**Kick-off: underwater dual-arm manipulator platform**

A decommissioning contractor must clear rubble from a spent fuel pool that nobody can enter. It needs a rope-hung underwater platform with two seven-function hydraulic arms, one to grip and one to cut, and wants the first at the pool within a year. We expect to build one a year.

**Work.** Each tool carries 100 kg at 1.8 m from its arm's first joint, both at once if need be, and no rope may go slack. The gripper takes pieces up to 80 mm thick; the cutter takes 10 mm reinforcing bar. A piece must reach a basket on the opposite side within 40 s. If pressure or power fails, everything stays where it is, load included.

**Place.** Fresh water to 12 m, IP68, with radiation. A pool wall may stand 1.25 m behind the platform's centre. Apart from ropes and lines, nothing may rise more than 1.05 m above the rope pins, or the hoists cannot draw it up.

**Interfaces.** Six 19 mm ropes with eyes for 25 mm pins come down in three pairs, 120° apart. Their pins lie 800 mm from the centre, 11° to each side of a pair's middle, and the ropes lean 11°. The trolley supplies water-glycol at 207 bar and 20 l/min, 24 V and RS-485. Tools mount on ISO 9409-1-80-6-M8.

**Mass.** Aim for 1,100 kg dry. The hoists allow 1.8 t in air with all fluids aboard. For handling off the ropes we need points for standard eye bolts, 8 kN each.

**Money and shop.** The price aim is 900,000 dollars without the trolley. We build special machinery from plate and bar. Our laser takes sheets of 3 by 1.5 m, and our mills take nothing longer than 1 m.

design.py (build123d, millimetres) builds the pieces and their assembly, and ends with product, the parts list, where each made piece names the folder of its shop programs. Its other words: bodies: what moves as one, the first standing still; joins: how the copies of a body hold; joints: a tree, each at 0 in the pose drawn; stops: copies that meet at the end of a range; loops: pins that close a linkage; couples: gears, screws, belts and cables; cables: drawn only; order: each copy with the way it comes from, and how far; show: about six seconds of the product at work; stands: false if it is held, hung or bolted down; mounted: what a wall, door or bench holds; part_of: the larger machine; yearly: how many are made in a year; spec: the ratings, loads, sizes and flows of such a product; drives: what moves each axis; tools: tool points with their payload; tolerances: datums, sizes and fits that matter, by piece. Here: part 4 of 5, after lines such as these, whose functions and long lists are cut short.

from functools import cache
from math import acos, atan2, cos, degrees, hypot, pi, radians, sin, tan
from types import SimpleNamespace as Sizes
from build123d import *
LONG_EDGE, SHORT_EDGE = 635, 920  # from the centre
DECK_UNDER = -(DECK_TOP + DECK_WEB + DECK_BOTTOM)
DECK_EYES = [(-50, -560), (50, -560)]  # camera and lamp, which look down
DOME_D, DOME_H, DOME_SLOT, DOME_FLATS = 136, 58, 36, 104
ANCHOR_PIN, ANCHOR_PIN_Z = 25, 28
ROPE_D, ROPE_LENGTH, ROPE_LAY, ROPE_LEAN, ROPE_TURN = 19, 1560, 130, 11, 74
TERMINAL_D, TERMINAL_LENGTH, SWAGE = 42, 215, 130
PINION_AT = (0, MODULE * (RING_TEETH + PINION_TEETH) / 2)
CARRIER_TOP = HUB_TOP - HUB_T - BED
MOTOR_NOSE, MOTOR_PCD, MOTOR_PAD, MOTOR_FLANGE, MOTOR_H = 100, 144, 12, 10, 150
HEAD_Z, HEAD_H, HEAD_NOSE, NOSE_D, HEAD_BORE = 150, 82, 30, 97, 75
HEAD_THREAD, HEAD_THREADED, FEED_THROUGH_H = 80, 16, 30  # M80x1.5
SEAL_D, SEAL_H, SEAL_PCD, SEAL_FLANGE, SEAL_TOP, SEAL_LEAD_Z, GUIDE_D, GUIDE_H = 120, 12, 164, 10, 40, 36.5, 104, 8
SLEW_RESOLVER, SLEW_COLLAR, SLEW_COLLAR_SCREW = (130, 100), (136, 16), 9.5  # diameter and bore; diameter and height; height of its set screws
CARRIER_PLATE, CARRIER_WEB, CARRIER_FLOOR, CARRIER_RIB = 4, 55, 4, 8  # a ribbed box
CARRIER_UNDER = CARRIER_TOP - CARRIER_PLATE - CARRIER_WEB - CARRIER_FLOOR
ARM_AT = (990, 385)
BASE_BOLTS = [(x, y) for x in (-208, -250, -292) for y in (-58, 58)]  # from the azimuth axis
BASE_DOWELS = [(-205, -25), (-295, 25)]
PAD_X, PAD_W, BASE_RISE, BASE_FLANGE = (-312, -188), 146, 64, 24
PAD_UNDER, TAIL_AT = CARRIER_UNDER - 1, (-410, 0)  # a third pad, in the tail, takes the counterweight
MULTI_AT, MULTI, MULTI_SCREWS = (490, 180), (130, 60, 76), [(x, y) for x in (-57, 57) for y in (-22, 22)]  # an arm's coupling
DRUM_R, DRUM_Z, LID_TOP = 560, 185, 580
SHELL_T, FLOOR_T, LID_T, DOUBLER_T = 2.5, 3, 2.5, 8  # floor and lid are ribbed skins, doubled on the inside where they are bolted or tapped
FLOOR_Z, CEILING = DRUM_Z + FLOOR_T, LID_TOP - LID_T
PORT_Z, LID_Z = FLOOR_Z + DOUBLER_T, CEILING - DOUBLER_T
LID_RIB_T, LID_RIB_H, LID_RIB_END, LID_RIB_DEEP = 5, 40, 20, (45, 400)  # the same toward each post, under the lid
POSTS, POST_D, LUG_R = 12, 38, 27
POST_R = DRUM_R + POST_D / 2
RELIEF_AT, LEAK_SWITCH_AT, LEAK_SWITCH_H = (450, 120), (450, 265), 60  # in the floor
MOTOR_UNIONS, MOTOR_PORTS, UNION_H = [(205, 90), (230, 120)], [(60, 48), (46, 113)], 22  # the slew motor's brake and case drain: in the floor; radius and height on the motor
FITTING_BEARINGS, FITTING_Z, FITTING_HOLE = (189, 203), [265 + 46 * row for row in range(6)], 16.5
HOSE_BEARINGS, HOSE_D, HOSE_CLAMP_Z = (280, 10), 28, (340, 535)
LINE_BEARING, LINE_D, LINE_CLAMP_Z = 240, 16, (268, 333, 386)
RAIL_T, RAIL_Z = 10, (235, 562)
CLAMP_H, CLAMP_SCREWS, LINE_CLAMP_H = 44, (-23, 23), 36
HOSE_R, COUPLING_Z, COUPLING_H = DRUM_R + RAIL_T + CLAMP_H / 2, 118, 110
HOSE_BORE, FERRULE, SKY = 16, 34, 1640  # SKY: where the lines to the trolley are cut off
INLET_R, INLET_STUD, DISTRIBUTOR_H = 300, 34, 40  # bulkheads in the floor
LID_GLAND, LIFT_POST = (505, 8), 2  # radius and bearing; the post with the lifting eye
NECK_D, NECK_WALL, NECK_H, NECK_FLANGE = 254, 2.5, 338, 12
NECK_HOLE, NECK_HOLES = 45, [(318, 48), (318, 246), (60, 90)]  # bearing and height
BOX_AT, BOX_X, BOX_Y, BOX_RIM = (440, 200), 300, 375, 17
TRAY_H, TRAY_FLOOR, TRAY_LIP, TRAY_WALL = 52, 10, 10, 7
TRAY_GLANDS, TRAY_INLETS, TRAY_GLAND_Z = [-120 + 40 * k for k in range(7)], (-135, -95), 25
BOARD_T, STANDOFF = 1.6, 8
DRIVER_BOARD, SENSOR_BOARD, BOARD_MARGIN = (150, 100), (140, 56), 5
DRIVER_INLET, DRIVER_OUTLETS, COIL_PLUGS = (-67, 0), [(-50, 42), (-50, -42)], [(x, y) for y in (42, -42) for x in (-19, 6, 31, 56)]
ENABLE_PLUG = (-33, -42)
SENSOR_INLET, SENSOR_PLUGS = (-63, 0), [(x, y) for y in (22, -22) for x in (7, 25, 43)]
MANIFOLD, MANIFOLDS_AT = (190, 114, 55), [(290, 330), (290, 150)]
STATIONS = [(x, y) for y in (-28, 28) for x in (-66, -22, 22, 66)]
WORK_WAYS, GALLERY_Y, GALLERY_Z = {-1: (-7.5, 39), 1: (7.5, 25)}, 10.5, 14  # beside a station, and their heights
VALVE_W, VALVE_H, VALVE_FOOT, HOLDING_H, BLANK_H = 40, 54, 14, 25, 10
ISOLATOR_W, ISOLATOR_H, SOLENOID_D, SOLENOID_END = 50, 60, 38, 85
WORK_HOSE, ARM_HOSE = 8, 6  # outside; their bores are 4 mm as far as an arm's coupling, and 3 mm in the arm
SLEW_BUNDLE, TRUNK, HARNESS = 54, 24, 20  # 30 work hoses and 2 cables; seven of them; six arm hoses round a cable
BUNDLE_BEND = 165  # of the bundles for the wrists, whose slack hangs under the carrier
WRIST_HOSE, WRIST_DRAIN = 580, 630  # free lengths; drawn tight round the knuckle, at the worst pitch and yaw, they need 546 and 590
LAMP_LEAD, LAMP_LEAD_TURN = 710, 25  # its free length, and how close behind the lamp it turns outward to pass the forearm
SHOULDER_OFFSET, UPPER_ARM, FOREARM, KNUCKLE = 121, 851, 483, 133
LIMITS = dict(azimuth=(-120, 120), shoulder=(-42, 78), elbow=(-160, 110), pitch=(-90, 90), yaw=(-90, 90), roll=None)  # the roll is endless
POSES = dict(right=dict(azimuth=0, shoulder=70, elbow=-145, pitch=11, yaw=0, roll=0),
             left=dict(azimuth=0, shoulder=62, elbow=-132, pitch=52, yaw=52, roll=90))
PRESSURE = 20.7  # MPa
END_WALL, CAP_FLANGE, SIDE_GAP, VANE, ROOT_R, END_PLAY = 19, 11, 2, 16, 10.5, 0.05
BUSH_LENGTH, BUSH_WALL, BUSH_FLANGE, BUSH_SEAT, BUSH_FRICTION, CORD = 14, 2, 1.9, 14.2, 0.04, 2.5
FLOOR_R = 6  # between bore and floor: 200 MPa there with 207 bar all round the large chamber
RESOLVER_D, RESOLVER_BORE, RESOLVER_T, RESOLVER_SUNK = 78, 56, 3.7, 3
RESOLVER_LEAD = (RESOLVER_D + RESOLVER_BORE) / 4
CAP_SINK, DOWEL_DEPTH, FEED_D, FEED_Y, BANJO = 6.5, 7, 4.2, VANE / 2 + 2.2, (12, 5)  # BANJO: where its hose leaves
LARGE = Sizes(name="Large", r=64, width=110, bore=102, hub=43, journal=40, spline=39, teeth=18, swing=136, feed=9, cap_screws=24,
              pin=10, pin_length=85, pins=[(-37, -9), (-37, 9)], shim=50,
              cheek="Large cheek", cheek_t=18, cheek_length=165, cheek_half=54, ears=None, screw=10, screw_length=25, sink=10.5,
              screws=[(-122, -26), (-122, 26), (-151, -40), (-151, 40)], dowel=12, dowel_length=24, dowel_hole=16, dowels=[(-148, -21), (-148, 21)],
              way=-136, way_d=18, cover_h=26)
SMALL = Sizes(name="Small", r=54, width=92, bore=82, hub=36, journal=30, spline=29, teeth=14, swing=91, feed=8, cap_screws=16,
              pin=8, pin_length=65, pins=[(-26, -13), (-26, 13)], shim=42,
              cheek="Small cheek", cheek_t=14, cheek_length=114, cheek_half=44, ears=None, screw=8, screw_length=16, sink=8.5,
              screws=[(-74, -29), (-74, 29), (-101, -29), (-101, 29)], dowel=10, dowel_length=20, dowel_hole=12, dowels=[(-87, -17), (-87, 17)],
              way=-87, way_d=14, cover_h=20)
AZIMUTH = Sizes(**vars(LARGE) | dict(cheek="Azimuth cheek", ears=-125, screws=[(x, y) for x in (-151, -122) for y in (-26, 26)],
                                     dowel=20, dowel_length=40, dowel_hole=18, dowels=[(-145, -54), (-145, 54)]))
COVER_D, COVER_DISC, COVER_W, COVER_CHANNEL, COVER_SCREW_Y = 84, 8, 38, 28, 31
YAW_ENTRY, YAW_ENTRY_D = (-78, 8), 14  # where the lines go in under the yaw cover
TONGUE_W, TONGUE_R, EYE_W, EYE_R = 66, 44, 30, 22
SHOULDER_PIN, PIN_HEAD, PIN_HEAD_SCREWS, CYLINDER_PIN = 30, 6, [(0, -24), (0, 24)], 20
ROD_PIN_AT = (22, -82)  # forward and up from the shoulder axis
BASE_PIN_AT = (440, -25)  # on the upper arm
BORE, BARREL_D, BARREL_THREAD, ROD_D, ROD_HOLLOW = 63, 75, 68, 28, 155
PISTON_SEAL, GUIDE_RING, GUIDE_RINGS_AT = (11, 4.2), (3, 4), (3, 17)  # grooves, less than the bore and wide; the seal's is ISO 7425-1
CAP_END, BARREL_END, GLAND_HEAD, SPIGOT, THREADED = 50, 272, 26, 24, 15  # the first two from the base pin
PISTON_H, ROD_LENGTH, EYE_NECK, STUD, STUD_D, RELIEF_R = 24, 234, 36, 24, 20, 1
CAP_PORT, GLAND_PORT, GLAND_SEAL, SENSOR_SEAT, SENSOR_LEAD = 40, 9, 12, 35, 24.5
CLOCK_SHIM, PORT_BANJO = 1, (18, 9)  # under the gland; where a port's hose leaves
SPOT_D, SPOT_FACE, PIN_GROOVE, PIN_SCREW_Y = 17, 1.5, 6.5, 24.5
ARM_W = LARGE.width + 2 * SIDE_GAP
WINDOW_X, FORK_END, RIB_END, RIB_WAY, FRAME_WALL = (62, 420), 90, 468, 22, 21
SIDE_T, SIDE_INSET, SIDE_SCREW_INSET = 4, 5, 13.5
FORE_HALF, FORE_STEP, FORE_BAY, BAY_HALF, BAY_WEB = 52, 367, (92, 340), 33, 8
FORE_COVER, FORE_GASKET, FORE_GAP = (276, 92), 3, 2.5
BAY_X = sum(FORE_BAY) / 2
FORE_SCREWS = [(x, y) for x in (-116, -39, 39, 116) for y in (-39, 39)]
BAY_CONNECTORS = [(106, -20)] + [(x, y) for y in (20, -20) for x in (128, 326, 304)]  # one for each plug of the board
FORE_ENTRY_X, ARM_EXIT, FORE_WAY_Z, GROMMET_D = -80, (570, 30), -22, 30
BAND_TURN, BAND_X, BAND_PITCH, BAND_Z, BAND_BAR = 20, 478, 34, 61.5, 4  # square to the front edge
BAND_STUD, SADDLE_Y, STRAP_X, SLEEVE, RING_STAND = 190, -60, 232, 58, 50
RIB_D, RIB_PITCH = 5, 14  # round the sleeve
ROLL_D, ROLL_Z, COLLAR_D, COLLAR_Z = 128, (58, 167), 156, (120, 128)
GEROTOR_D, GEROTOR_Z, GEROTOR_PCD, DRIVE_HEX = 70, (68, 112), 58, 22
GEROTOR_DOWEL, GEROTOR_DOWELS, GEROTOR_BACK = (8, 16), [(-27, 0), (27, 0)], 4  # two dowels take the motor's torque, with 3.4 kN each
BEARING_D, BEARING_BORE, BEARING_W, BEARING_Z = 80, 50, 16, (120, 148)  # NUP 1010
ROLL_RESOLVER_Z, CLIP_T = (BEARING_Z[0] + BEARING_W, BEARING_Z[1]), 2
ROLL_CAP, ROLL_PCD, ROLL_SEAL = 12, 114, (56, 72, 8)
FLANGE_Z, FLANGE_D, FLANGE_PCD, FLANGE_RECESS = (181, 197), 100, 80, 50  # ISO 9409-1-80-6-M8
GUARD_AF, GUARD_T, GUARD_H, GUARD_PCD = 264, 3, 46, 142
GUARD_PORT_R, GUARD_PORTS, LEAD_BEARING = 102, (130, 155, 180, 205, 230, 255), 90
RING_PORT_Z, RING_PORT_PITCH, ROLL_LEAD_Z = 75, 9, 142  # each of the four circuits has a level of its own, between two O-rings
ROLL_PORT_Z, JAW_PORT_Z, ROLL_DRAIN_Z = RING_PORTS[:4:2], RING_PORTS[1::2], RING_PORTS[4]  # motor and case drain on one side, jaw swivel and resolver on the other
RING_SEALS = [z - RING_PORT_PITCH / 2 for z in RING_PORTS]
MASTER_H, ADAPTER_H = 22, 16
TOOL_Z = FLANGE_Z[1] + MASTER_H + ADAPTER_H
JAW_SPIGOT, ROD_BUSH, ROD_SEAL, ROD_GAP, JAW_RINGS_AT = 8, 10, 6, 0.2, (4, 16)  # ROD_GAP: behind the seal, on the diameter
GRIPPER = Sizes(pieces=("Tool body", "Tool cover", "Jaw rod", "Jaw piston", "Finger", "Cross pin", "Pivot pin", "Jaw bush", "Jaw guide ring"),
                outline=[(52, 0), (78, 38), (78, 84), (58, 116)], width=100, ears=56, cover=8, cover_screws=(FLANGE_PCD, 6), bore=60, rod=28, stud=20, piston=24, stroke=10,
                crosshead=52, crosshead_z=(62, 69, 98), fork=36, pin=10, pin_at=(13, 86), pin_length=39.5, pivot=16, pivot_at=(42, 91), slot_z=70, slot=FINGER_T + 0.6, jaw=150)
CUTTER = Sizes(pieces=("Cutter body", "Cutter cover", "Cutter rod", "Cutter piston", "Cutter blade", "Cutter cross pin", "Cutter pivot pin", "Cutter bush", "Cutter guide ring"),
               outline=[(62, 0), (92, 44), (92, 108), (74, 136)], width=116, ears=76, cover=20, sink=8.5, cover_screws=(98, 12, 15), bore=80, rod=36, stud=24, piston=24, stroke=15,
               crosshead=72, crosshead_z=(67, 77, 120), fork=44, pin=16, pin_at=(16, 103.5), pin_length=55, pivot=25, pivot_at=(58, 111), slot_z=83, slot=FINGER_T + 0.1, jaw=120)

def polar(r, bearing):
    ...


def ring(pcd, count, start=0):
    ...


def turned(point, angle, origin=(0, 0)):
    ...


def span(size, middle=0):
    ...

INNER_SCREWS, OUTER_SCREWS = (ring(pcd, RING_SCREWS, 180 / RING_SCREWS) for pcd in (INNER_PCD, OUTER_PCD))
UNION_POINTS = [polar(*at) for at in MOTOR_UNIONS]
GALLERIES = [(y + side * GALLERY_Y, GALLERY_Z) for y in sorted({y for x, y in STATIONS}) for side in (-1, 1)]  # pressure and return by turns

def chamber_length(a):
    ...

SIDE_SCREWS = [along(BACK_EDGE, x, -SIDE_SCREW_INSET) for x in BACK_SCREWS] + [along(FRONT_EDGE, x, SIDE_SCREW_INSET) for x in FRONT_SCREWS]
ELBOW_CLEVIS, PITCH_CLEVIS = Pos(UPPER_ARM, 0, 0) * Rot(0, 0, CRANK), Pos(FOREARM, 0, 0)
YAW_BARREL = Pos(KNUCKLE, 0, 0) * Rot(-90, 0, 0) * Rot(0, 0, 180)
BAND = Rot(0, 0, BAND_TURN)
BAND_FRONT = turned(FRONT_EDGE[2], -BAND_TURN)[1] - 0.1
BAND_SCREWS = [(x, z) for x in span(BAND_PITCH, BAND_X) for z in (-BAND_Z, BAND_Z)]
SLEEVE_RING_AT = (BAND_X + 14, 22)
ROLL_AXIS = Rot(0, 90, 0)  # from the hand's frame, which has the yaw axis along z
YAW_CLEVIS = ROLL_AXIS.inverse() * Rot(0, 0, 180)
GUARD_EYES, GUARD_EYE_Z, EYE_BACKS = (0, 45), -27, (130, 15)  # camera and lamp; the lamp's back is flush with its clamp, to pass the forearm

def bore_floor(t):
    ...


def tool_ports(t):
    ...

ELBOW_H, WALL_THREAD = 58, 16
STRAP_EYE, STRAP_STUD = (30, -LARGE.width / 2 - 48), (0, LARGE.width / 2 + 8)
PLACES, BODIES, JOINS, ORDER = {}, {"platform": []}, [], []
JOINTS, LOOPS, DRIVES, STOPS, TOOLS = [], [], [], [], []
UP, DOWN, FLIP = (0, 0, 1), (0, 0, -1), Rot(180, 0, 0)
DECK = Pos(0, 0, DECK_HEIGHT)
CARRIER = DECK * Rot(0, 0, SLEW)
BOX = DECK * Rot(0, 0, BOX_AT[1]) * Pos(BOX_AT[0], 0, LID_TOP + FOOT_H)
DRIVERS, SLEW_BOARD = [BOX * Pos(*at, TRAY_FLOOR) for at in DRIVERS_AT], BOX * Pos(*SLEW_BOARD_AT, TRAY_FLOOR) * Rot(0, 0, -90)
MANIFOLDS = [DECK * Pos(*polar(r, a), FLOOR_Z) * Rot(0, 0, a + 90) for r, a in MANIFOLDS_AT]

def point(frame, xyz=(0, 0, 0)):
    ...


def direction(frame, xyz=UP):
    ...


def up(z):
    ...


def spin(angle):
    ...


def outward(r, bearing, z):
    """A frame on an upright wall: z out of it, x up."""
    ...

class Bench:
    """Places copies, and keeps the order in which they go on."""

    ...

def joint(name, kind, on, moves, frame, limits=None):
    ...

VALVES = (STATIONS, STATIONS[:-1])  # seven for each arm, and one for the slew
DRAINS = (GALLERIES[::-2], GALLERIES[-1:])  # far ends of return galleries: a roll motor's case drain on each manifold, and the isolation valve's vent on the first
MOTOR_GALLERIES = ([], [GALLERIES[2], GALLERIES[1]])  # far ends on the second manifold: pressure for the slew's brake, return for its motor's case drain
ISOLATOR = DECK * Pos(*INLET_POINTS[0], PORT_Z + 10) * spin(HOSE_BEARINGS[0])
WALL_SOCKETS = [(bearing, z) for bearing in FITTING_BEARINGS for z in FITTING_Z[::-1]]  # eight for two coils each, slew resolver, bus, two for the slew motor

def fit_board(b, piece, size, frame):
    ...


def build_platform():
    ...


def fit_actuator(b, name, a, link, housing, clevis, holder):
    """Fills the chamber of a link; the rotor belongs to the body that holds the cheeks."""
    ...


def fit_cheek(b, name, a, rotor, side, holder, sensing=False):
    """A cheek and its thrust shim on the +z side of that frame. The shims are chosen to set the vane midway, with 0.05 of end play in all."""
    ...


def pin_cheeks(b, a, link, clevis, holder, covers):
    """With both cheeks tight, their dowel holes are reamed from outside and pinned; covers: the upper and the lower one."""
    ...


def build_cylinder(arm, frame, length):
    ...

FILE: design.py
def build_wrist(arm, axis, roll):
    b, spindle = Bench(f"{arm} roll unit", f"{arm} wrist"), Bench(f"{arm} spindle", f"{arm} tool")
    housing = b.put("Roll housing", axis)
    b.pattern("Dowel 8x16", axis, GEROTOR_DOWELS, GEROTOR_Z[0] + GEROTOR_DOWEL[1] / 2, under=True, press=housing)
    cartridge = Bench(f"{arm} roll motor", b.body)
    motor = [b.copy("Roll motor stator", axis * up(GEROTOR_Z[0])), b.copy("Roll motor rotor", roll * up(GEROTOR_Z[0]), spindle.body)]
    cartridge.step(motor, axis, UP, 150)
    for z in RING_SEALS:
        cartridge.put("O-ring 66x2", axis * up(z), travel=60)
    b.take(cartridge, axis, travel=150)
    b.pattern("Screw M6x16", axis, ring(GEROTOR_PCD, 4, 45), ROLL_Z[0] + CAP_SINK, under=True)
    bearing = lambda z: [b.copy("Bearing outer ring", axis * up(z)), spindle.copy("Bearing inner ring", roll * up(z))]
    bearings = [bearing(z) for z in BEARING_Z]
    front = Bench(f"{arm} roll cap", b.body)
    front.put("Roll lip seal", axis * up(ROLL_Z[1]), DOWN, press=front.put("Roll cap", axis * up(ROLL_Z[1])))
    front.put("O-ring 90x2.5", axis * up(ROLL_Z[1] + 1), DOWN, 20)
    shaft = spindle.put("Roll spindle", roll, press=[inner for outer, inner in bearings])
    spindle.take(front, axis, DOWN)
    spindle.step(bearings[1], axis, DOWN, 100)
    spindle.put("Roll resolver rotor", roll * up(ROLL_RESOLVER_Z[0] + CLIP_T), DOWN, 100, glue=shaft)
    spindle.put("Circlip 50", roll * up(ROLL_RESOLVER_Z[0]), DOWN, 70, snap=shaft)
    spindle.put("Roll resolver stator", axis, DOWN, 100, b.body, glue=housing)  # its lead lies folded in the notch, and is hooked out through the port afterwards
    spindle.step(bearings[0], axis, DOWN, 100)  # both bearings are pressed on at the bench, with the spindle's flange on the anvil
    b.take(spindle, axis)
    b.pattern("Screw M6x16", axis, ring(ROLL_PCD, 6), ROLL_Z[1] + ROLL_CAP - CAP_SINK)
    for bearing, heights in ((LEAD_BEARING, JAW_PORT_Z), (-LEAD_BEARING, (*ROLL_PORT_Z, ROLL_DRAIN_Z))):
        b.pattern("Line fitting", axis * outward(ROLL_D / 2 - SPOT_FACE, bearing, 0), [(z, 0) for z in heights])
    return b, housing, motor


def build_guard(arm, frame):
    b = Bench(f"{arm} guard", f"{arm} wrist")
    b.put("Wrist guard", frame)
    b.pattern("Guard elbow", frame, [polar(GUARD_PORT_R, a) for a in GUARD_PORTS], under=True)
    b.pattern("Lead gland", frame, [polar(GUARD_PORT_R, LEAD_BEARING)], under=True)
    b.pattern("Locknut M10x1", frame, [polar(GUARD_PORT_R, a) for a in (*GUARD_PORTS, LEAD_BEARING)], GUARD_T)
    for bearing, piece, back in zip(GUARD_EYES, ("Wrist camera", "Wrist lamp"), EYE_BACKS):
        wall = frame * outward(GUARD_AF / 2, -bearing, GUARD_EYE_Z)
        clamp = b.put("Ring clamp", wall)
        b.put("Nut M10", wall * up(-GUARD_T) * FLIP, travel=12)
        b.put(piece, wall * Pos(-back, 0, RING_STAND) * Rot(0, 90, 0), DOWN, clamp=clamp)
    return b


def build_tool(arm, frame, t):
    b, works, cover = Bench(f"{arm} tool head", f"{arm} tool"), Bench(f"{arm} jaws", f"{arm} jaw piston"), Bench(f"{arm} tool cover", f"{arm} tool")
    head, end, rod, plunger, jaw, cross_pin, pivot_pin, bush, guide_ring = t.pieces
    body = b.put(head, frame)
    b.put(f"Rod seal {t.rod}", frame * up(bore_floor(t) + ROD_BUSH), DOWN, press=body)
    b.put(bush, frame * up(bore_floor(t)), DOWN, press=body)
    works.put(rod, frame)
    works.put(f"O-ring {t.stud - 2}x2", frame * up(JAW_SPIGOT + t.piston - 1.5), DOWN, 30)
    across = lambda side, at: frame * spin(side) * Location(Plane((at[0], 0, at[1]), x_dir=UP, z_dir=(0, 1, 0)))
    joint(f"{arm} jaw", "slide", b.body, works.body, frame * up(bore_floor(t)), (0, t.stroke))
    for k, side in enumerate((0, 180), 1):
        name, pivot, pin = f"{arm} {jaw.lower()} {k}", across(side, t.pivot_at), across(side, t.pin_at)
        works.put(jaw, pivot, (0, 1, 0), body=name)
        works.put(cross_pin, pin * up(-t.pin_length / 2))
        joint(name, "hinge", b.body, name, pivot, (0, 20.5))
        LOOPS.append({"type": "slot", "between": [name, works.body], "at": point(pin), "axis": direction(pin), "along": list((pin.position - pivot.position).normalized())})
    b.take(works, frame)
    for side in (0, 180):
        pin = b.put(pivot_pin, across(side, t.pivot_at) * up(t.width / 2))
        b.put(f"Circlip {t.pivot}", across(side, t.pivot_at) * up(-t.width / 2 - 0.25) * FLIP, travel=20, snap=pin)
    ram = Bench(f"{arm} jaw ram", works.body)
    piston = ram.put(plunger, frame * up(JAW_SPIGOT))
    ram.put(f"Piston seal {t.bore}", frame * up(JAW_SPIGOT + (t.piston - PISTON_SEAL[1]) / 2), travel=20)
    for z, way in zip(JAW_RINGS_AT, (DOWN, UP)):
        ram.put(guide_ring, frame * up(JAW_SPIGOT + z), way, 40)
    b.take(ram, frame, DOWN)
    lid = cover.put(end, frame)
    cover.put(f"O-ring {t.bore - 4}x2.5", frame * up(JAW_SPIGOT / 2), travel=20)
    b.take(cover, frame, DOWN)
    if t is CUTTER:
        b.pattern("Screw M8x25", frame, ring(*t.cover_screws), t.sink - t.cover, under=True)
    b.put("Changer plate", frame * up(-t.cover - ADAPTER_H), DOWN)
    b.pattern("Screw M8x16" if t is CUTTER else "Screw M8x25", frame, ring(FLANGE_PCD, 6), 11 - t.cover - ADAPTER_H, under=True)
    b.pattern("Line fitting", frame * outward(t.width / 2, -90, 0), [(z, 0) for z in tool_ports(t)])
    STOPS.extend({"joint": f"{arm} jaw", "at": at, "between": [piston, other]} for at, other in ((0, lid), (t.stroke, body)))
    pull = PRESSURE * pi / 4 * (t.bore**2 - t.rod**2)
    DRIVES.append({"joint": f"{arm} jaw", "by": [body, piston], "rated": round(0.92 * pull, -2), "peak": round(pull, -2), "speed": 3})
    TOOLS.append({"on": body, "at": point(frame, (0, 0, t.pivot_at[1] + t.jaw / 2)), "payload_kg": 100})
    return b

def build_arm(main, arm, side, head):
    """Builds one arm on the bench, bolts it under the carrier, and gives its frames."""
    pose, f = POSES[arm], Sizes(head=head)
    shoulder, upper, fore, knuckle, wrist, tool = (f"{arm} {n}" for n in ("shoulder housing", "upper arm", "forearm", "knuckle", "wrist", "tool"))
    f.base = CARRIER * Pos(ARM_AT[0], side * ARM_AT[1], PAD_UNDER - BASE_RISE)
    f.azimuth = f.base * spin(pose["azimuth"])
    pivot = f.azimuth * Pos(SHOULDER_OFFSET, 0) * Rot(90, 0, 0)
    f.shoulder = pivot * spin(pose["shoulder"])
    f.elbow = f.shoulder * Pos(UPPER_ARM, 0) * spin(pose["elbow"])
    f.pitch = f.elbow * Pos(FOREARM, 0) * spin(pose["pitch"])
    f.yaw = f.pitch * Pos(KNUCKLE, 0) * Rot(-90, 0, 0) * spin(pose["yaw"])
    f.axis = f.yaw * ROLL_AXIS
    f.roll = f.axis * spin(pose["roll"])
    f.tool = f.roll * up(TOOL_Z + head.cover)
    f.clevis = dict(azimuth=f.base, elbow=f.shoulder * ELBOW_CLEVIS, pitch=f.elbow * PITCH_CLEVIS, yaw=f.axis * YAW_CLEVIS)
    stretch = Vector(turned(ROD_PIN_AT, -pose["shoulder"])) - Vector(BASE_PIN_AT)
    f.cylinder = f.shoulder * Location(Plane((*BASE_PIN_AT, 0), x_dir=(stretch.Y, -stretch.X, 0), z_dir=stretch))
    by = {}

    def hang(name, a, unit, link, holder, under=True):
        fit_cheek(b, f"{arm} {name}", a, by[name][1], f.clevis[name] * FLIP, holder)
        b.take(unit, f.clevis[name])
        fit_cheek(b, f"{arm} {name}", a, by[name][1], f.clevis[name], holder, sensing=True)
        pin_cheeks(b, a, link, f.clevis[name], holder, (f"{a.name} line cover", under and f"{a.name} line cover"))

    # azimuth
    b, unit = Bench(f"{arm} arm", "carrier"), Bench(f"{arm} azimuth unit", shoulder)
    base, housing = b.put("Arm base", f.base), unit.put("Shoulder housing", f.azimuth)
    b.pattern("Dowel 10x16", f.base, BASE_DOWELS, BASE_RISE - 8.5, press=base)
    by["azimuth"] = fit_actuator(unit, f"{arm} azimuth", LARGE, housing, f.azimuth, f.base, "carrier")
    for face in (pivot, pivot * FLIP):
        unit.put("Bush 30", face * up(TONGUE_W / 2), press=housing)
    hang("azimuth", AZIMUTH, unit, base, "carrier", under=False)

    # shoulder
    unit = Bench(f"{arm} upper arm unit", upper)
    link = unit.put("Upper arm", f.shoulder)
    cylinder, by["shoulder"] = build_cylinder(arm, f.cylinder, stretch.length)
    unit.take(cylinder, f.shoulder, (0, -1, 0))
    unit.put("Base pin", f.shoulder * Pos(*BASE_PIN_AT, SIDE_T + 0.3 - ARM_W / 2))
    unit.put("Upper arm cover", f.shoulder * up(ARM_W / 2 - SIDE_T))
    unit.put("Upper arm hose cover", f.shoulder * up(-ARM_W / 2), DOWN)
    unit.put("Grommet", f.shoulder * Pos(*ARM_EXIT, -ARM_W / 2), DOWN, 20)
    for s in (-1, 1):
        unit.pattern("Cover screw", f.shoulder, SIDE_SCREWS, s * (ARM_W / 2 - 0.07), under=s < 0)
    b.take(unit, pivot, (1, 0, 0))
    b.put("Shoulder pin", f.shoulder * up(ARM_W / 2), body=upper)
    b.pattern("Screw M6x16", f.shoulder, PIN_HEAD_SCREWS, ARM_W / 2 + PIN_HEAD, body=upper)
    b.put("Rod pin", pivot * Pos(*ROD_PIN_AT, -TONGUE_W / 2), body=shoulder)
    b.put("Pin screw", pivot * Pos(*ROD_PIN_AT) * outward(CYLINDER_PIN / 2 - 1 + 12, 0, -PIN_SCREW_Y), travel=20, body=shoulder)
    band = f.shoulder * BAND
    b.put("Hose saddle", band, (0, 1, 0), 40, upper)
    bar = band * Pos(0, BAND_FRONT) * Rot(90, 0, 0)
    b.pattern("Saddle stud", bar, BAND_SCREWS, BAND_BAR + 10, travel=BAND_STUD, body=upper)
    b.put("Saddle bar", bar, body=upper)
    b.pattern("Nut M6", bar, BAND_SCREWS, BAND_BAR, body=upper)
    f.ring = band * Pos(SLEEVE_RING_AT[0], SADDLE_Y, SLEEVE_RING_AT[1]) * Rot(-90, 0, 0)
    if arm == "right":
        b.put("Ring clamp", f.ring, travel=30, body=upper)

    # elbow
    unit = Bench(f"{arm} forearm unit", fore)
    housing, bay = unit.put("Forearm", f.elbow), f.elbow * Pos(BAY_X, 0)
    by["elbow"] = fit_actuator(unit, f"{arm} elbow", LARGE, housing, f.elbow, f.clevis["elbow"], upper)
    fit_board(unit, "Sensor board", SENSOR_BOARD, bay * up(BAY_WEB / 2))
    unit.pattern("Bay connector", f.elbow, BAY_CONNECTORS, -BAY_WEB / 2, under=True)
    for face, cover in ((bay, "Forearm cover"), (bay * FLIP, "Forearm hose cover")):
        unit.put("Forearm gasket", face * up(LARGE.width / 2 - SIDE_T - FORE_GAP))
        unit.put(cover, face * up(LARGE.width / 2 - SIDE_T))
        unit.pattern("Cover screw", face, FORE_SCREWS, LARGE.width / 2 - 0.07)
    unit.put("Grommet", bay * Pos(FORE_ENTRY_X, 0, -LARGE.width / 2), DOWN, 20)
    unit.put("Forearm strap", f.elbow * Pos(STRAP_X, 0), (1, 0, 0), 220, clamp=housing)
    hang("elbow", LARGE, unit, link, upper)

    # wrist
    unit = Bench(f"{arm} knuckle unit", knuckle)
    link = unit.put("Wrist knuckle", f.pitch)
    by["pitch"] = fit_actuator(unit, f"{arm} pitch", SMALL, link, f.pitch, f.clevis["pitch"], fore)
    by["yaw"] = fit_actuator(unit, f"{arm} yaw", SMALL, link, f.pitch * YAW_BARREL, f.clevis["yaw"], wrist)
    hang("pitch", SMALL, unit, housing, fore)
    unit, housing, by["roll"] = build_wrist(arm, f.axis, f.roll)
    fit_cheek(unit, f"{arm} yaw", SMALL, by["yaw"][1], f.clevis["yaw"] * FLIP, wrist)
    b.take(unit, f.yaw, DOWN)
    fit_cheek(b, f"{arm} yaw", SMALL, by["yaw"][1], f.clevis["yaw"], wrist, sensing=True)
    pin_cheeks(b, SMALL, housing, f.clevis["yaw"], wrist, ("Yaw line cover", None))
    b.take(build_guard(arm, f.axis * up(COLLAR_Z[1])), f.axis)
    b.pattern("Screw M6x12", f.axis, ring(GUARD_PCD, 4, 45), COLLAR_Z[1] + GUARD_T, body=wrist)
    b.put("Lead gland", f.axis * outward(ROLL_D / 2 - SPOT_FACE, LEAD_BEARING, ROLL_LEAD_Z), travel=10, body=wrist)
    b.put("Changer master", f.roll * up(FLANGE_Z[1]), body=tool)
    b.pattern("Screw M8x25", f.roll, ring(FLANGE_PCD, 6, 30), FLANGE_Z[1] + MASTER_H - 10, body=tool)

    main.take(b, f.base, DOWN, 60)
    main.pattern("Screw M16x45", f.base, BASE_BOLTS, BASE_RISE - BASE_FLANGE, under=True, body="carrier")
    main.take(build_tool(arm, f.tool, head), f.roll, travel=60)

    chain = ("carrier", shoulder, upper, fore, knuckle, wrist, tool)
    corner = (1 - pi / 4) * FLOOR_R**2
    vane = lambda a: PRESSURE * (chamber_length(a) * (a.bore + a.hub) / 2 * ((a.bore - a.hub) / 4 - BUSH_FRICTION * a.journal / 2) - corner * a.bore / 2) / 1000  # less the side load's friction
    ram = PRESSURE * pi / 4 * BORE**2 * hypot(*ROD_PIN_AT) / 1000  # with the arm level, where the load is greatest; both fall off toward the ends of the range
    ratings = dict(azimuth=(vane(LARGE), 15), shoulder=(ram, 15), elbow=(vane(LARGE), 20), pitch=(vane(SMALL), 30), yaw=(vane(SMALL), 30), roll=(185, 60))
    for (name, limits), on, moves in zip(LIMITS.items(), chain, chain[1:]):
        joint(f"{arm} {name}", "hinge", on, moves, getattr(f, name), limits and [v - pose[name] for v in limits])
        torque, speed = ratings[name]
        DRIVES.append({"joint": f"{arm} {name}", "by": by[name], "rated": round(0.92 * torque, -1), "peak": round(torque), "speed": speed})
    joint(f"{arm} cylinder swing", "hinge", upper, f"{arm} barrel", f.shoulder * Pos(*BASE_PIN_AT))
    shortest = CAP_END + SPIGOT + PISTON_H + ROD_LENGTH + EYE_NECK
    stroke = BARREL_END - CAP_END - 2 * SPIGOT - PISTON_H
    joint(f"{arm} cylinder stroke", "slide", f"{arm} barrel", f"{arm} rod", f.cylinder * up(BARREL_END), [round(shortest + s - stretch.length, 2) for s in (0, stroke)])
    LOOPS.append({"between": [f"{arm} rod", shoulder], "at": point(pivot, (*ROD_PIN_AT, 0)), "axis": direction(pivot)})
    return f


def hang_ropes(b):
    for k, dome in enumerate(PLACES["Anchor dome"], 1):
        rope, frame = Bench(f"rope {k}", "platform"), dome * up(ANCHOR_PIN_Z) * Rot(0, ROPE_LEAN, 0)
        rope.put("Rope", frame * up(TERMINAL_LENGTH - SWAGE), crimp=rope.put("Rope terminal", frame))
        b.take(rope, frame, travel=80)
        across = dome * up(ANCHOR_PIN_Z) * Rot(-90 if k % 2 else 90, 0, 0)
        pin = b.put("Anchor pin", across * up(DOME_FLATS / 2), travel=125)
        b.put("Circlip 25", across * up(-DOME_FLATS / 2 - 1.45), DOWN, 20, snap=pin)


PLATFORM = build_platform()
ARMS = {"right": build_arm(PLATFORM, "right", -1, GRIPPER), "left": build_arm(PLATFORM, "left", 1, CUTTER)}
hang_ropes(PLATFORM)


# ---------------------------------------------------------------- hoses and cables
# Supply rails, all from the trolley above. The stop button on the operator's desk cuts the 24 V and dumps the pump;
# the isolation valve then vents the manifolds, the servo valves centre, their checks lock arms and jaws, and the slew brake falls in.
#   thin water-glycol (5 cSt), 207 bar, 20 L/min: pressure hose -> tube -> floor bulkhead -> isolation valve -> distributor -> galleries of both manifolds,
#     and back by the return's distributor; the return galleries also take the isolation valve's vent and the case drains of the slew motor and both roll motors.
#     A line of its own, from a pressure gallery through the drum's floor, holds the slew brake off; no check lies in it, so it is vented with the manifolds
#   24 V, 2 A, and RS-485, twice: umbilical -> box -> a valve driver board (2.5 A fuse) -> its coils (0.1 A) and its outlets (2 A fuse)
#     outlets of the first board: both forearms' sensor boards, wrist cameras and lamps (1.3 A), and the service socket
#     outlets of the second: the slew's sensor board, deck camera and lamp (0.65 A)
#     the isolation valve's coil (0.33 A): from the second board's outlet through a relay contact on each board and the leak switch, all in series.
#     A relay, which also feeds its board's current sources, holds only while the firmware runs, and the converters start at the valves' null
#   5 V: a regulator on each board, for its logic and the stroke sensor
#   5 V peak at 5 kHz, 0.1 A: a power amplifier on each sensor board, for its resolvers
# Each drive has a servo valve (10 mA either way) on one current source of a driver board, by way of a wall connector and a coil lead,
# and two work lines from that valve's holding valve, which relieves them at 230 bar: round the drum to the slew motor,
# or through the feed-through and down the slew shaft to an arm's multi-coupling.
# At its rated speed the shoulder draws 4.2 L/min: 104 bar for the load, 25 for the valve and 31 for 7 m of line each way.
# The resolvers and the stroke sensor of an arm go to the sensor board in its forearm; the slew resolver goes to the one in the box.
CABLES = []
STEEL, BLACK, GREY, BLUE, STRAW = "stainless steel", "black rubber", "#55585a plastic", "#2c3f86 plastic", "#b9b684 plastic"
GLAND_OF = (0, 0, 1, 1, 2, 2, 3, 3, 4, 5)  # for each wall connector
HOSE_BOWS = dict(right=(-100, -85, -70, -58, 35, 50), left=(-115, -100, 35, 50, 70, 80))  # round the forearm: where the slack of the wrist's hoses lies


def on(body, frame, *points):
    return [(body, Vector(point(frame, p))) for p in points]


def around(*points):
    """Points on the platform, by radius, bearing and height."""
    return on("platform", DECK, *[(*polar(r, bearing), z) for r, bearing, z in points])


def rounded(corners, bend=None):
    """The ends of the straights and arcs of a line along corners, each rounded to the radius bend, or as widely as its legs allow; and its length."""
    points = [p for body, p in corners]
    legs = [b - a for a, b in zip(points, points[1:])]
    turns = [0, *(tan(radians(a.get_angle(b)) / 2) for a, b in zip(legs, legs[1:])), 0]
    through, length = [(corners[0][0], points[0], legs[0].normalized())], sum(leg.length for leg in legs)
    for k in range(1, len(legs)):
        widest = min(legs[j].length / max(turns[j] + turns[j + 1], 1e-6) for j in (k - 1, k))
        radius = min(widest, bend or widest)
        length -= 2 * radius * (turns[k] - atan2(turns[k], 1))
        for leg, side in ((legs[k - 1].normalized(), -1), (legs[k].normalized(), 1)):
            through.append((corners[k][0], points[k] + leg * side * turns[k] * radius, leg))
    return through + [(corners[-1][0], points[-1], legs[-1].normalized())], length


def run(d, finish, corners, bend=None):
    through = rounded(corners, bend)[0]
    kept = through[:1] + [a for a, b in zip(through[1:], through[2:]) if min((b[1] - a[1]).length, (a[1] - corners[0][1]).length) > 0.5] + through[-1:]
    CABLES.append({"d": d, "finish": finish, "through": [[body, [round(v, 2) for v in p], [round(v, 4) for v in way]] for body, p, way in kept]})


def slack(d, finish, length, before, after, way):
    """A line of that length across a joint: what it has to spare bows out that way, between the corners before and after."""
    (first, start), (last, end) = before[-1], after[0]
    chord = (end - start).normalized()
    out = (way - chord * way.dot(chord)).normalized()
    bowed = lambda bow: before + [(body, (start + end) / 2 + chord * side * length / 5 + out * bow) for body, side in ((first, -1), (last, 1))] + after
    run(d, finish, next(bowed(bow) for bow in range(0, length, 2) if rounded(bowed(bow))[1] >= length))


def ribs(d, finish, body, sleeve):
    """The spiral rib of a sleeve, as far as that body carries it."""
    ends = [(Vector(p), Vector(way)) for name, p, way in sleeve["through"] if name == body]
    middle = Spline([p for p, way in ends], tangents=[way for p, way in ends])
    thirds = int(3 * middle.length / RIB_PITCH)
    frames = [middle.location_at(k / thirds, x_dir=ends[0][1].cross(ends[-1][1])) * spin(120 * k) for k in range(thirds)]
    CABLES.append({"d": RIB_D, "finish": finish, "through": [[body, point(at, ((d - RIB_D) / 2, 0, 0)), direction(at, (0, pi * d, RIB_PITCH))] for at in frames]})


def lay_outside():
    socket_r, line_r = DRUM_R + ELBOW_H, DRUM_R + POST_D + RAIL_T + LINE_CLAMP_H / 2
    for bearing in HOSE_BEARINGS:  # pressure and return, in bent tube 16 x 2
        run(HOSE_BORE, STEEL, around((HOSE_R, bearing, COUPLING_Z), (HOSE_R, bearing, 20), (INLET_R, bearing, 20), (INLET_R, bearing, DRUM_Z - 30)), 56)
    for y, top in zip(TRAY_INLETS, ((-330, 430), (-250, 400))):  # the umbilical, one cable for each driver board
        run(13, GREY, on("platform", DECK, (*top, SKY), (top[0] + 50, top[1] - 60, 900), (-170, 200, 690))
            + on("platform", BOX, (-245, y, TRAY_GLAND_Z), (-BOX_X / 2 - 24, y, TRAY_GLAND_Z)))
    bearing, z = NECK_HOLES[-1][0], LID_TOP + NECK_FLANGE + NECK_HOLES[-1][1]
    run(20, BLACK, around((0, 0, LID_TOP + NECK_H - 34), (0, 0, z), (200, bearing, z), (420, 16, 790), (*LID_GLAND, 720), (*LID_GLAND, LID_TOP + 30)))
    lift = LIFT_POST * 360 / POSTS
    run(8, STEEL, around((POST_R, lift, LID_TOP + 58), (POST_R - 30, lift + 14, 1000), (POST_R - 30, lift + 14, SKY)))  # tag line
    gland = lambda y, out: on("platform", BOX, (BOX_X / 2 + 24, y, TRAY_GLAND_Z), (BOX_X / 2 + out, y, TRAY_GLAND_Z))
    for k, (bearing, z) in enumerate(WALL_SOCKETS[:-2]):  # box to wall connectors; some cables have a moulded fork
        out = 62 + 5 * (len(FITTING_Z) - FITTING_Z.index(z))
        run(8, BLACK, gland(TRAY_GLANDS[GLAND_OF[k]], out) + around((socket_r + out - 25, bearing, z), (socket_r, bearing, z)), 30)
    coil = DECK * Pos(*polar(720, 201), 375) * Rot(0, 0, -48) * Rot(90, 0, 0)  # spare length of the camera line
    turns = [(*polar(188 - 1.2 * k, 60 + 45 * k), 1.8 * k) for k in range(25)]
    for bearing in (150, 285):  # its ties
        run(3, "white plastic", on("platform", coil * spin(bearing), *[(164 + x, 0, 21 + z) for x, z in [*ring(62, 8), (31, 0)]]))
    run(14, "white plastic", on("platform", coil * spin(150), (185, 20, 40), (185, -110, 40)))  # its marker sleeve
    clamp = lambda k: on("platform", DECK * spin(LINE_BEARING), *[(line_r, y, LINE_CLAMP_Z[k] + 3) for y in (-110, 110)])
    splice = around((640, 222, 450))
    run(14, BLACK, gland(TRAY_GLANDS[-1], 110) + on("platform", coil, *turns[1:-1]) + splice)
    eye_z = DECK_UNDER - 40
    fork = on("platform", DECK, (0, -LONG_EDGE - 25, DECK_UNDER + 20))
    run(15, GREY, splice + clamp(2) + around((640, 263, 290), (LONG_EDGE + 25, 270, 110)) + fork)
    for x, y in DECK_EYES:
        run(7, GREY, fork + on("platform", DECK, (x, -LONG_EDGE - 25, eye_z), (x, y - SLEEVE / 2, eye_z)), 25)
    for k, finish, row in ((1, STRAW, 1), (0, BLACK, 0)):  # work lines of the slew motor
        run(14, finish, around((socket_r, FITTING_BEARINGS[1], FITTING_Z[row]), (680, FITTING_BEARINGS[1] + 2, FITTING_Z[row])) + clamp(k)
            + around((625, 260, 250 + 40 * k), (600, 264, 110 + 20 * k), (300, 262, 60 + 30 * k), (280, 170, 80 + 30 * k))
            + on("platform", DECK, (-200, PINION_AT[1], 115 + 25 * k), (-46, PINION_AT[1], 115 + 25 * k)))


def lay_inside():
    length, width, height = MANIFOLD
    nose = HEAD_Z + HEAD_H + HEAD_NOSE
    socket = lambda k: around((DRUM_R - 55, *WALL_SOCKETS[k]), (DRUM_R - WALL_THREAD, *WALL_SOCKETS[k]))

    # the arms' lines leave the feed-through in a slack spiral of two turns, which the slew winds up or out by half a turn
    under_ribs = CEILING - LID_RIB_H - SLEW_BUNDLE / 2 - 2
    spiral = [(max(500 - 50 * k, 270), 240 + 45 * k, under_ribs - 7 * k) for k in range(2, 17)]
    fan = around(spiral[-1])
    run(SLEW_BUNDLE, BLACK, on("carrier", CARRIER, (0, 0, CARRIER_TOP + 60), (0, 0, nose - HEAD_THREADED)))
    run(SLEW_BUNDLE, BLACK, on("carrier", CARRIER, (0, 0, nose + FEED_THROUGH_H)) + around((0, 0, under_ribs), (436, 277, under_ribs), *spiral), 3 * SLEW_BUNDLE)
    for m, (frame, stations) in enumerate(zip(MANIFOLDS, VALVES)):
        past_shaft = around(((240, 255, 390), (280, 195, 390))[m])
        into_gallery = lambda end, y, z, over: on("platform", frame, *[(end * (length / 2 + out), y, h) for out, h in ((66, over), (66, z), (26, z))])
        for k, (y, z) in enumerate(GALLERIES):
            bearing, top = HOSE_BEARINGS[k % 2], 10 + DISTRIBUTOR_H + (0 if k % 2 else ISOLATOR_H)
            over = DOUBLER_T + 150 + 11 * k
            round_shaft = around((150, 110, FLOOR_Z + over)) if m and k % 2 else []
            run(10, BLACK, around((INLET_R, bearing, PORT_Z + top), (INLET_R, bearing + 8 * (k % 2), FLOOR_Z + over)) + round_shaft + into_gallery(1, y, z, over), 40)
        run(WORK_HOSE, BLACK, fan + into_gallery(-1, *DRAINS[m][0], 135), 30)
        for gallery in DRAINS[m][1:]:
            run(WORK_HOSE, BLACK, on("platform", ISOLATOR, *[(x, 0, ISOLATOR_H / 2) for x in (-ISOLATOR_W / 2, -60)], (-60, 0, 80)) + into_gallery(-1, *gallery, 90), 25)
        for k, (x, y) in enumerate(stations):
            side = 1 if y > 0 else -1
            for n, (beside, z) in enumerate(WORK_WAYS.values()):
                out, over = side * (width / 2 + 44), 170 + 9 * n + 18 * (y > 0)
                start = on("platform", frame, (x + beside, side * (width / 2 + 18), z), (x + beside, out, z), (x + beside, out, over))
                run(WORK_HOSE, GREY, start + (past_shaft + socket(-1 - n) if (x, y) == STATIONS[-1] else fan), 25)
            run(4, "red plastic", on("platform", frame, (x, y, height + HOLDING_H + VALVE_H), (x, y, 170 + 4 * k)) + past_shaft + socket((8 * m + k) // 2), 30)
    for at, (y, z), out, (r, port_z) in zip(UNION_POINTS, MOTOR_GALLERIES[1], (100, 66), MOTOR_PORTS):  # the slew's brake line and case drain, over and under the floor
        from_gallery = on("platform", MANIFOLDS[1], *[(-length / 2 - x, y, h) for x, h in ((26, z), (out, z), (out, 90))])
        run(WORK_HOSE, BLACK, from_gallery + on("platform", DECK, (*at, FLOOR_Z + 90), (*at, DRUM_Z + WALL_THREAD)), 30)
        port = Vector(PINION_AT) + (Vector(at) - Vector(PINION_AT)).normalized() * r
        run(WORK_HOSE, BLACK, on("platform", DECK, (*at, DRUM_Z - UNION_H), (*at, MOTOR_PAD + port_z), (port.X, port.Y, MOTOR_PAD + port_z)), 30)
    switch = around(*[(*LEAK_SWITCH_AT, PORT_Z + LEAK_SWITCH_H + z) for z in (0, 50)])
    run(4, "red plastic", on("platform", ISOLATOR, (SOLENOID_END, 0, ISOLATOR_H / 2), (SOLENOID_END + 30, 0, ISOLATOR_H / 2), (SOLENOID_END + 30, 0, 100)) + switch[::-1], 20)
    run(4, "red plastic", switch + socket(7), 30)
    run(3, BLACK, around(*[(r, 180, PORT_Z + SEAL_LEAD_Z) for r in (SLEW_RESOLVER[0] / 2, 120)], (250, 215, nose + 40)) + socket(8), 20)
    run(8, BLACK, fan + socket(9), 40)
    run(8, BLACK, fan + around((380, 290, 420), (450, 335, 470), (*LID_GLAND, 470), (*LID_GLAND, LID_TOP - 22)), 40)


def lay_box():
    plugged, over, wall = STANDOFF + BOARD_T, 70, BOX_X / 2 - 8
    plug = lambda frame, x, y: on("platform", frame, (x, y, plugged), (x, y, over))
    gland = lambda side, y: on("platform", BOX, (side * (wall - 25), y, TRAY_FLOOR + over), (side * (wall - 25), y, TRAY_GLAND_Z), (side * wall, y, TRAY_GLAND_Z))
    for k, (frame, inlet, outlet) in enumerate(zip(DRIVERS, TRAY_INLETS, TRAY_GLANDS[-2:])):
        run(5, GREY, plug(frame, *DRIVER_INLET) + gland(-1, inlet), 18)
        run(5, BLACK, plug(frame, *DRIVER_OUTLETS[0]) + gland(1, outlet), 18)
        for n, at in enumerate(COIL_PLUGS):
            run(3, "red plastic", plug(frame, *at) + gland(1, TRAY_GLANDS[2 * k + n // 4]), 18)
    run(3, "red plastic", plug(DRIVERS[1], *ENABLE_PLUG) + plug(DRIVERS[0], *ENABLE_PLUG)[::-1], 18)
    run(3, "red plastic", plug(DRIVERS[0], *ENABLE_PLUG) + gland(1, TRAY_GLANDS[GLAND_OF[7]]), 18)
    run(5, BLACK, plug(DRIVERS[1], *DRIVER_OUTLETS[1]) + plug(SLEW_BOARD, *SENSOR_INLET)[::-1], 18)
    run(4, BLACK, plug(SLEW_BOARD, *SENSOR_PLUGS[0]) + gland(1, TRAY_GLANDS[GLAND_OF[8]]), 18)

def lay_arm(arm, side):
    f = ARMS[arm]
    carrier, base = (lambda *p: on("carrier", CARRIER, *[(x, side * y, z) for x, y, z in p])), (lambda *p: on("carrier", f.base, *p))
    upper, fore = (lambda *p: on(f"{arm} upper arm", f.shoulder, *p)), (lambda *p: on(f"{arm} forearm", f.elbow, *p))
    wrist, barrel = (lambda *p: on(f"{arm} wrist", f.axis, *p)), (lambda *p: on(f"{arm} barrel", f.cylinder, *p))
    inside, below = CARRIER_TOP - CARRIER_PLATE - CARRIER_WEB / 2, CARRIER_UNDER - 42

    def trunk(d, y, x):
        """Lays a line from the slew shaft to the arm's coupling, and gives the point at which it goes on."""
        inner, outer = span(MULTI[1], MULTI_AT[1])
        run(d, BLACK, carrier((0, 12, CARRIER_TOP + 60), (0, 12, inside), (360, y, inside), (x, 30, below), (x, inner, below)), 3 * TRUNK)
        return carrier((x, outer, below))

    def feeds(a, body, clevis, lead_up):
        """Two work lines (-1 and 1) to the banjos on the rotor, and the resolver's lead (0), under the cheek's cover."""
        top = a.width / 2 + SIDE_GAP + a.cheek_t
        high, banjo = top + YAW_ENTRY[1], top + BANJO[1] - 0.5
        for s in (-1, 1):
            run(ARM_HOSE, BLACK, lead_up(s, high) + on(body, clevis, (-45, s * a.feed, banjo), (-BANJO[0], s * a.feed, banjo)), 3 * ARM_HOSE)
        run(3, BLACK, lead_up(0, high) + on(body, clevis, (-RESOLVER_LEAD, 0, high), (-RESOLVER_LEAD, 0, top - a.cheek_t + RESOLVER_SUNK)), 10)

    up_way = lambda a, s, z0, z1: [(a.way + (lean if s else lean - 3), s * ARM_HOSE / 2, z) for lean, z in ((1, z0), (-2.8, z1))]
    under_base = -LARGE.width / 2 - 12
    run(16, BLACK, trunk(16, 24, 447) + carrier((447, 300, below), (690, 400, -445)) + base((LARGE.way, 0, -130), (LARGE.way, 0, under_base)))
    feeds(LARGE, "carrier", f.base, lambda s, z: base(*up_way(LARGE, s, under_base, z)))

    # the arm's harness: a slack loop round the azimuth axis, then inside the upper arm
    split = (478, RIB_WAY, -42)
    run(HARNESS, BLACK, trunk(TRUNK, 2, 470) + carrier((470, 360, below), (780, 500, -380), (950, 530, -380), (950, 530, -150), (1020, 400, -85))
        + upper((66, 105, 0), (60, -3, 0), (150, 12, -30), (260, RIB_WAY, split[2]), split))
    tail = BARREL_D / 2 - SPOT_FACE + PORT_BANJO[1]
    for t, way in ((CAP_PORT, 1), (BARREL_END + CLOCK_SHIM + GLAND_PORT, -1)):
        run(ARM_HOSE, BLACK, upper((270, RIB_WAY, split[2])) + barrel(*[(tail, 0, t + way * out) for out in (50, PORT_BANJO[0])]), 30)
    run(3, BLACK, upper(split, (400, RIB_WAY, split[2])) + barrel((0, 44, SENSOR_LEAD), (0, 0, SENSOR_LEAD)), 10)
    feeds(LARGE, f"{arm} upper arm", f.clevis["elbow"],
          lambda s, z: upper(split) + on(f"{arm} upper arm", f.clevis["elbow"], (-205, s * ARM_HOSE / 2, 20), *up_way(LARGE, s, 20, z)))
    entry, branch = BAY_X + FORE_ENTRY_X, (260, 0, FORE_WAY_Z)
    run(13, BLACK, upper(split, (ARM_EXIT[0] - 55, ARM_EXIT[1], -15), (*ARM_EXIT, -15), (*ARM_EXIT, -112), (855, 40, -112))
        + fore((15, 25, -112), (entry, 0, -112), (entry, 0, FORE_WAY_Z), branch), 40)
    for (x, y), at in zip((SENSOR_INLET, *SENSOR_PLUGS), BAY_CONNECTORS):
        run(3, BLACK, fore(branch, (*at, -43), (*at, -BAY_WEB / 2 - 22)), 12)
        run(3, BLACK, fore((*at, BAY_WEB / 2), (*at, 43), (BAY_X + x, y, 43), (BAY_X + x, y, BAY_WEB / 2 + STANDOFF + BOARD_T)), 12)
    feeds(SMALL, f"{arm} forearm", f.clevis["pitch"], lambda s, z: fore(branch) + on(f"{arm} forearm", f.clevis["pitch"], *up_way(SMALL, s, FORE_WAY_Z, z)))

    # from the guard's elbows: two tubes each to the jaw swivel, the yaw rotor and the roll motor; the resolvers' leads share its gland
    elbow_z, port_r = COLLAR_Z[1] - 6, ROLL_D / 2 - SPOT_FACE
    round_wrist = lambda *p: wrist(*[(*polar(r, bearing), z) for r, bearing, z in p])
    for bearings, port, heights in ((GUARD_PORTS[:2], LEAD_BEARING, JAW_PORT_Z), (GUARD_PORTS[:3:-1], 360 - LEAD_BEARING, ROLL_PORT_Z)):
        for bearing, z in zip(bearings, heights[::-1]):
            way = 1 if port > bearing else -1
            past_elbow = [(GUARD_PORT_R + 3, bearing + 12 * way, elbow_z), (GUARD_PORT_R + 16, bearing + 20 * way, z)] if z == heights[0] else []
            run(4, STEEL, round_wrist((GUARD_PORT_R, bearing + 4 * way, elbow_z), *past_elbow, (108, port, z), (port_r + 18, port, z)), 12)
    lead = (GUARD_PORT_R, LEAD_BEARING, COLLAR_Z[1] - 14)
    leads = (GUARD_PORT_R + 12, LEAD_BEARING + 12, 55)
    run(6, BLACK, round_wrist(lead, (*lead[:2], 90), leads), 20)
    run(3, BLACK, round_wrist((BEARING_D / 2 - 4, LEAD_BEARING, ROLL_LEAD_Z), (port_r - 8, LEAD_BEARING, ROLL_LEAD_Z)))
    run(3, BLACK, round_wrist((port_r + 14, LEAD_BEARING, ROLL_LEAD_Z), (*lead[:2], ROLL_LEAD_Z + 12), (*lead[:2], COLLAR_Z[1] + 8)), 10)
    starts = {-1: [(GUARD_PORT_R - 7, GUARD_PORTS[2] + 2, elbow_z)], 1: [(GUARD_PORT_R - 9, GUARD_PORTS[3] + 2, elbow_z)], 0: [leads, (120, 150, 45), (115, 195, 45)]}
    feeds(SMALL, f"{arm} wrist", f.clevis["yaw"], lambda s, z: round_wrist(*starts[s])
          + on(f"{arm} wrist", f.clevis["yaw"], *[(YAW_ENTRY[0] + s * ARM_HOSE / 2, y, z + (0 if s else 4)) for y in (COVER_W + 16, -s * ARM_HOSE / 2 - 6)]))

    # the bundle for wrist and tool, outside the arm
    fan = (305, 52, -98)
    down_forearm = fore((STRAP_X - 60, *STRAP_EYE), (STRAP_X + 35, *STRAP_EYE), fan)
    start = trunk(TRUNK, -24, 505) + carrier((505, 610, below))
    if arm == "right":
        in_ring = lambda *xs: on(f"{arm} upper arm", f.ring, *[(x, 0, RING_STAND) for x in xs])
        over_elbow = in_ring(270) + upper((915, 190, -55), (815, 15, -165)) + fore((130, -15, -140))
        run(SLEEVE - 3, BLUE, start + carrier((1115, 580, -360)) + in_ring(-110) + over_elbow, BUNDLE_BEND)
        ribs(SLEEVE, BLUE, f"{arm} upper arm", CABLES[-1])
        run(38, BLACK, fore((130, -15, -140)) + down_forearm)
    else:
        run(30, BLACK, start + carrier((1160, 650, -470)) + upper((250, 0, -110), (560, 0, -150), (900, 30, -160)) + down_forearm, BUNDLE_BEND)
    aside = lambda angle: Vector(direction(f.elbow, (0, *polar(1, angle))))
    spread = lambda k: fore(fan, (345, 67 + 2 * k, 3 * k - 112) if arm == "right" else (500 - 16 * k, 75 + 5 * k, 6 * k - 125))
    for k, (bearing, angle) in enumerate(zip(GUARD_PORTS, HOSE_BOWS[arm])):
        slack(9, (BLACK, GREY)[k % 2], WRIST_HOSE, spread(k), round_wrist((GUARD_PORT_R, bearing, 20), (GUARD_PORT_R, bearing, COLLAR_Z[1] - 18)), aside(angle))
    slack(6, BLACK, WRIST_HOSE, spread(-1), round_wrist((leads[0] + 20, leads[1], 10), leads), aside(HOSE_BOWS[arm][0] - 15))
    slack(ARM_HOSE, BLACK, WRIST_DRAIN, spread(6),  # the roll's case drain
          round_wrist((GUARD_PORT_R, 8 - LEAD_BEARING, 50), (GUARD_PORT_R + 4, -LEAD_BEARING, ROLL_DRAIN_Z), (port_r + 18, -LEAD_BEARING, ROLL_DRAIN_Z)), aside(HOSE_BOWS[arm][-1] + 15))
    for k, (bearing, back) in enumerate(zip(GUARD_EYES, EYE_BACKS)):
        at, z = polar(GUARD_AF / 2 + RING_STAND, -bearing), COLLAR_Z[1] + GUARD_EYE_Z - back
        before, after = fore((STRAP_X + 45, 20, -100), (330, -20, -105)), wrist((*at, z - 70), (*at, z))
        if arm == "left" and k == 0:
            run(20, BLUE, before + fore((360, -260, 0), (480, -270, 0)) + after)
        elif k == 0:
            slack(7, BLACK, WRIST_DRAIN, before, after, aside(-90))
        else:
            turn = round_wrist(*[(GUARD_AF / 2 + RING_STAND + out, -bearing, z - LAMP_LEAD_TURN) for out in (60, 0)])
            slack(7, BLACK, LAMP_LEAD, before, turn + after[1:], aside(160))
    for x in (-2.5, 2.5):  # the jaw lines, from the swivel through the spindle to the changer, and from there to the ports
        run(4, STEEL, on(f"{arm} tool", f.roll, (x, 0, GEROTOR_Z[0] + 10), (x, 0, FLANGE_Z[1] - 5)))
    plate, flank = -f.head.cover - ADAPTER_H / 2, -f.head.width / 2
    for x, z in zip((-36, 36), tool_ports(f.head)):
        run(6, BLACK, on(f"{arm} tool", f.tool, (x, -43, plate), (x, flank - 42, plate), (0, flank - 42, z), (0, flank - 18, z)))


lay_outside()
lay_inside()
lay_box()
lay_arm("right", -1)
lay_arm("left", 1)

# ---------------------------------------------------------------- bill of materials
S304, S316, TITANIUM, BRONZE = "stainless steel 304", "stainless steel 316", "titanium grade 2", "phosphor bronze"
TI_6AL_4V = "titanium grade 5"  # the links and cheeks of the arms
S420 = "stainless steel 420"
MADE = {
    (S304, STEEL): ["Deck top", "Deck bottom", "Deck edge", "Deck rib", "Deck boss", "Hoist boss", "Centre tube", "Leg", "Leg pad", "Bearing seat", "Nut ring", "Motor pad", "Anchor sleeve",
                    "Anchor retainer", "Slew flange", "Slew tube", "Carrier top", "Carrier bottom", "Carrier edge", "Carrier rib", "Clamp ring", "Carrier hub", "Arm pad",
                    "Counterweight", "Upper weight", "Lower weight", "Earth boss", "Drum floor",
                    "Rear shell", "Front shell", "Drum rim", "Drum post", "Blind cap", "Hose rail", "Line rail", "Drum lid", "Neck tube", "Neck foot", "Neck flange",
                    "Neck cap", "Box foot", "Hood flange", "Hood wall", "Hood top", "Wrist guard", "Saddle bar", "Resolver collar", "Clocking shim",
                    "Deck spoke", "Hoist gusset", "Nut bar", "Floor rib", "Seal pad", "Port pad", "Leg doubler", "Post plug", "Lid ring", "Lid rib", "Lid crown"],
    (S316, STEEL): ["Anchor dome", "Slew head", "Seal housing", "Manifold", "Cylinder cap", "Cylinder barrel"],
    (S420, STEEL): ["Anchor pin", "Slew pinion", "Jaw rod", "Finger", "Cutter blade", "Cylinder rod", "Rod eye", "Roll spindle", "Cross pin", "Cylinder piston", "Cutter rod", "Cutter cross pin"],
    (S420, "nickel"): ["Large vane rotor", "Small vane rotor", "Large cap", "Small cap",  # electroless nickel: bare 420 would be eaten where it lies wet on titanium
                       "Shoulder pin", "Base pin", "Rod pin", "Pivot pin", "Cutter pivot pin"],
    (TI_6AL_4V, "titanium"): ["Arm base", "Shoulder housing", "Upper arm", "Forearm", "Wrist knuckle", "Roll housing", "Azimuth cheek", "Large cheek", "Small cheek"],
    (TITANIUM, "titanium"): ["Upper arm cover", "Upper arm hose cover", "Forearm cover", "Forearm hose cover", "Large line cover", "Small line cover", "Yaw line cover",
                             "Hose saddle", "Roll cap", "Tool cover", "Tool body", "Cutter cover", "Cutter body"],
    (BRONZE, "bronze"): ["Anchor bush", "Large abutment", "Small abutment", "Cylinder gland", "Jaw piston", "Cutter piston", "Jaw bush", "Cutter bush"],
    ("aluminium 6061-T6", "anodised aluminium"): ["Box tray"],
    ("acetal (POM)", "white plastic"): ["Rubbing plate"],
    ("acetal (POM)", "#e8802a plastic"): ["Bumper"],
    ("rubber EPDM", "black rubber"): ["Lid gasket", "Box gasket", "Forearm gasket",  # 40 Shore A
                                      "Large vane energiser", "Small vane energiser", "Large abutment seal", "Small abutment seal"],  # 80 Shore A
    ("PTFE", "white plastic"): ["Large vane seal", "Small vane seal", "Large hub strip", "Small hub strip"],
    ("FR4", "green paint"): ["Valve driver board", "Sensor board"],
}
PIECES = {name: {"folder": name.lower().replace(" ", "_"), "material": material, "finish": finish} for (material, finish), names in MADE.items() for name in names}


def thread(male, d, pitch, z0, z1, at=(0, 0)):
    return {"male": male, "d": d, "pitch": pitch, "from": [*at, z0], "to": [*at, z1]}


def buy(name, what, grams, *threads, material=S316, finish=STEEL, **more):
    PIECES[name] = {"bought": what, "material": material, "finish": finish, "grams": grams, **({"threads": list(threads)} if threads else {}), **more}


BARREL_LENGTH = BARREL_END - CAP_END
for name, threads in {
    "Slew head": [thread(False, HEAD_THREAD, 1.5, HEAD_H + HEAD_NOSE, HEAD_H + HEAD_NOSE - HEAD_THREADED)],
    "Cylinder barrel": [thread(False, BARREL_THREAD, 1.5, 0, THREADED - 3), thread(False, BARREL_THREAD, 1.5, BARREL_LENGTH, BARREL_LENGTH - THREADED + 3)],
    "Cylinder cap": [thread(True, BARREL_THREAD, 1.5, CAP_END + 3, CAP_END + THREADED - 2)],
    "Cylinder gland": [thread(True, BARREL_THREAD, 1.5, -3 - CLOCK_SHIM, 2 - THREADED - CLOCK_SHIM)],
    "Cylinder rod": [thread(False, STUD_D, 1.5, 3, STUD + 3), thread(False, STUD_D, 1.5, ROD_LENGTH, ROD_LENGTH - STUD - 3)],
    "Cylinder piston": [thread(True, STUD_D, 1.5, PISTON_H + 3, PISTON_H + STUD)],
    "Rod eye": [thread(True, STUD_D, 1.5, -EYE_NECK - 3, -EYE_NECK - STUD)],
    **{t.pieces[2]: [thread(True, t.stud, 1.5, JAW_SPIGOT + t.piston - 3, JAW_SPIGOT + 1)] for t in (GRIPPER, CUTTER)},
    **{t.pieces[3]: [thread(False, t.stud, 1.5, t.piston, 0)] for t in (GRIPPER, CUTTER)},
}.items():
    PIECES[name]["threads"] = threads

for name in PLACES:  # screws are A4-80 stainless unless named; they, and the cylinders' threads, go in with thread lock
    kind, _, size = name.partition(" ")
    standard = {"Screw": "ISO4762", "Bolt": "ISO4017", "Dowel": "ISO2338", "Nut": "ISO4032", "Locknut": "ISO4035", "Washer": "ISO7089"}.get(kind)
    if standard and name not in PIECES:
        PIECES[name] = {"bought": f"{standard} {size}", "material": S316, "finish": STEEL}
    elif kind == "O-ring":
        PIECES[name] = {"bought": f"ORING {size}", "material": "rubber EPDM"}
PIECES["Screw M6x16"]["bought"] += " A4-100"  # on the actuators' caps they are tightened to 11 kN
PIECES["Cover screw"] = {"bought": "ISO10642 M4x12", "material": S316, "finish": STEEL}
PIECES["Saddle stud"] = {"bought": f"ROD M6x{BAND_STUD}", "material": S316, "finish": STEEL}
PIECES["Set screw"] = {"bought": "ISO4026 M8x12", "material": S316, "finish": STEEL}
PIECES["Pin screw"] = {"bought": "ISO4026 M6x12", "material": S316, "finish": STEEL}

RUBBER, PTFE = dict(material="rubber EPDM", finish="black rubber"), dict(material="PTFE", finish="white plastic")
SLEWING_RING = "four-point slewing ring bearing 550 x 370 x 56, stainless, sealed, 108 outer teeth of module 5"
SLEW_MOTOR = "hydraulic geared motor 350 N m at 207 bar, with drain port and spring brake 400 N m, released by 20 to 250 bar at its own port"
ROLL_MOTOR = "hydraulic gerotor motor cartridge 66 cm3, 185 N m at 207 bar, with a swivel for the two jaw lines and four ring ports"  # 85% of the ideal torque
ROLL_BEARING = "cylindrical roller bearing NUP 1010, 50 x 80 x 16, stainless"
CHANGER = "ball-lock tool changer for ISO 9409-1-80-6-M8, released by its tool stand, with sealed spigot and two fluid couplings"
buy("Rope", "wire rope 19 mm, 6x36, stainless, 210 kN", 2300)
buy("Rope terminal", "swaged eye terminal for 19 mm rope", 2000)
buy("Slewing inner ring", SLEWING_RING, 15000)
buy("Slewing gear ring", SLEWING_RING, 25000, *[thread(False, 12, 1.75, 0, 28, at) for at in OUTER_SCREWS])
buy("Slew motor", SLEW_MOTOR, 15000)
buy("Slew motor shaft", SLEW_MOTOR, 1200)
buy("Slew lip seal", "radial shaft seal 100 x 120 x 12", 70, **RUBBER)
buy("Roll lip seal", "radial shaft seal 56 x 72 x 8 with two lips, 10 bar", 25, **RUBBER)
buy("Rod seal 28", "metal-cased rod seal with wiper 28 x 36 x 6, of water-proof polyurethane, 400 bar", 8, material="TPE", finish="blue plastic")
buy("Rod seal 36", "metal-cased rod seal with wiper 36 x 44 x 6, of water-proof polyurethane, 400 bar", 10, material="TPE", finish="blue plastic")
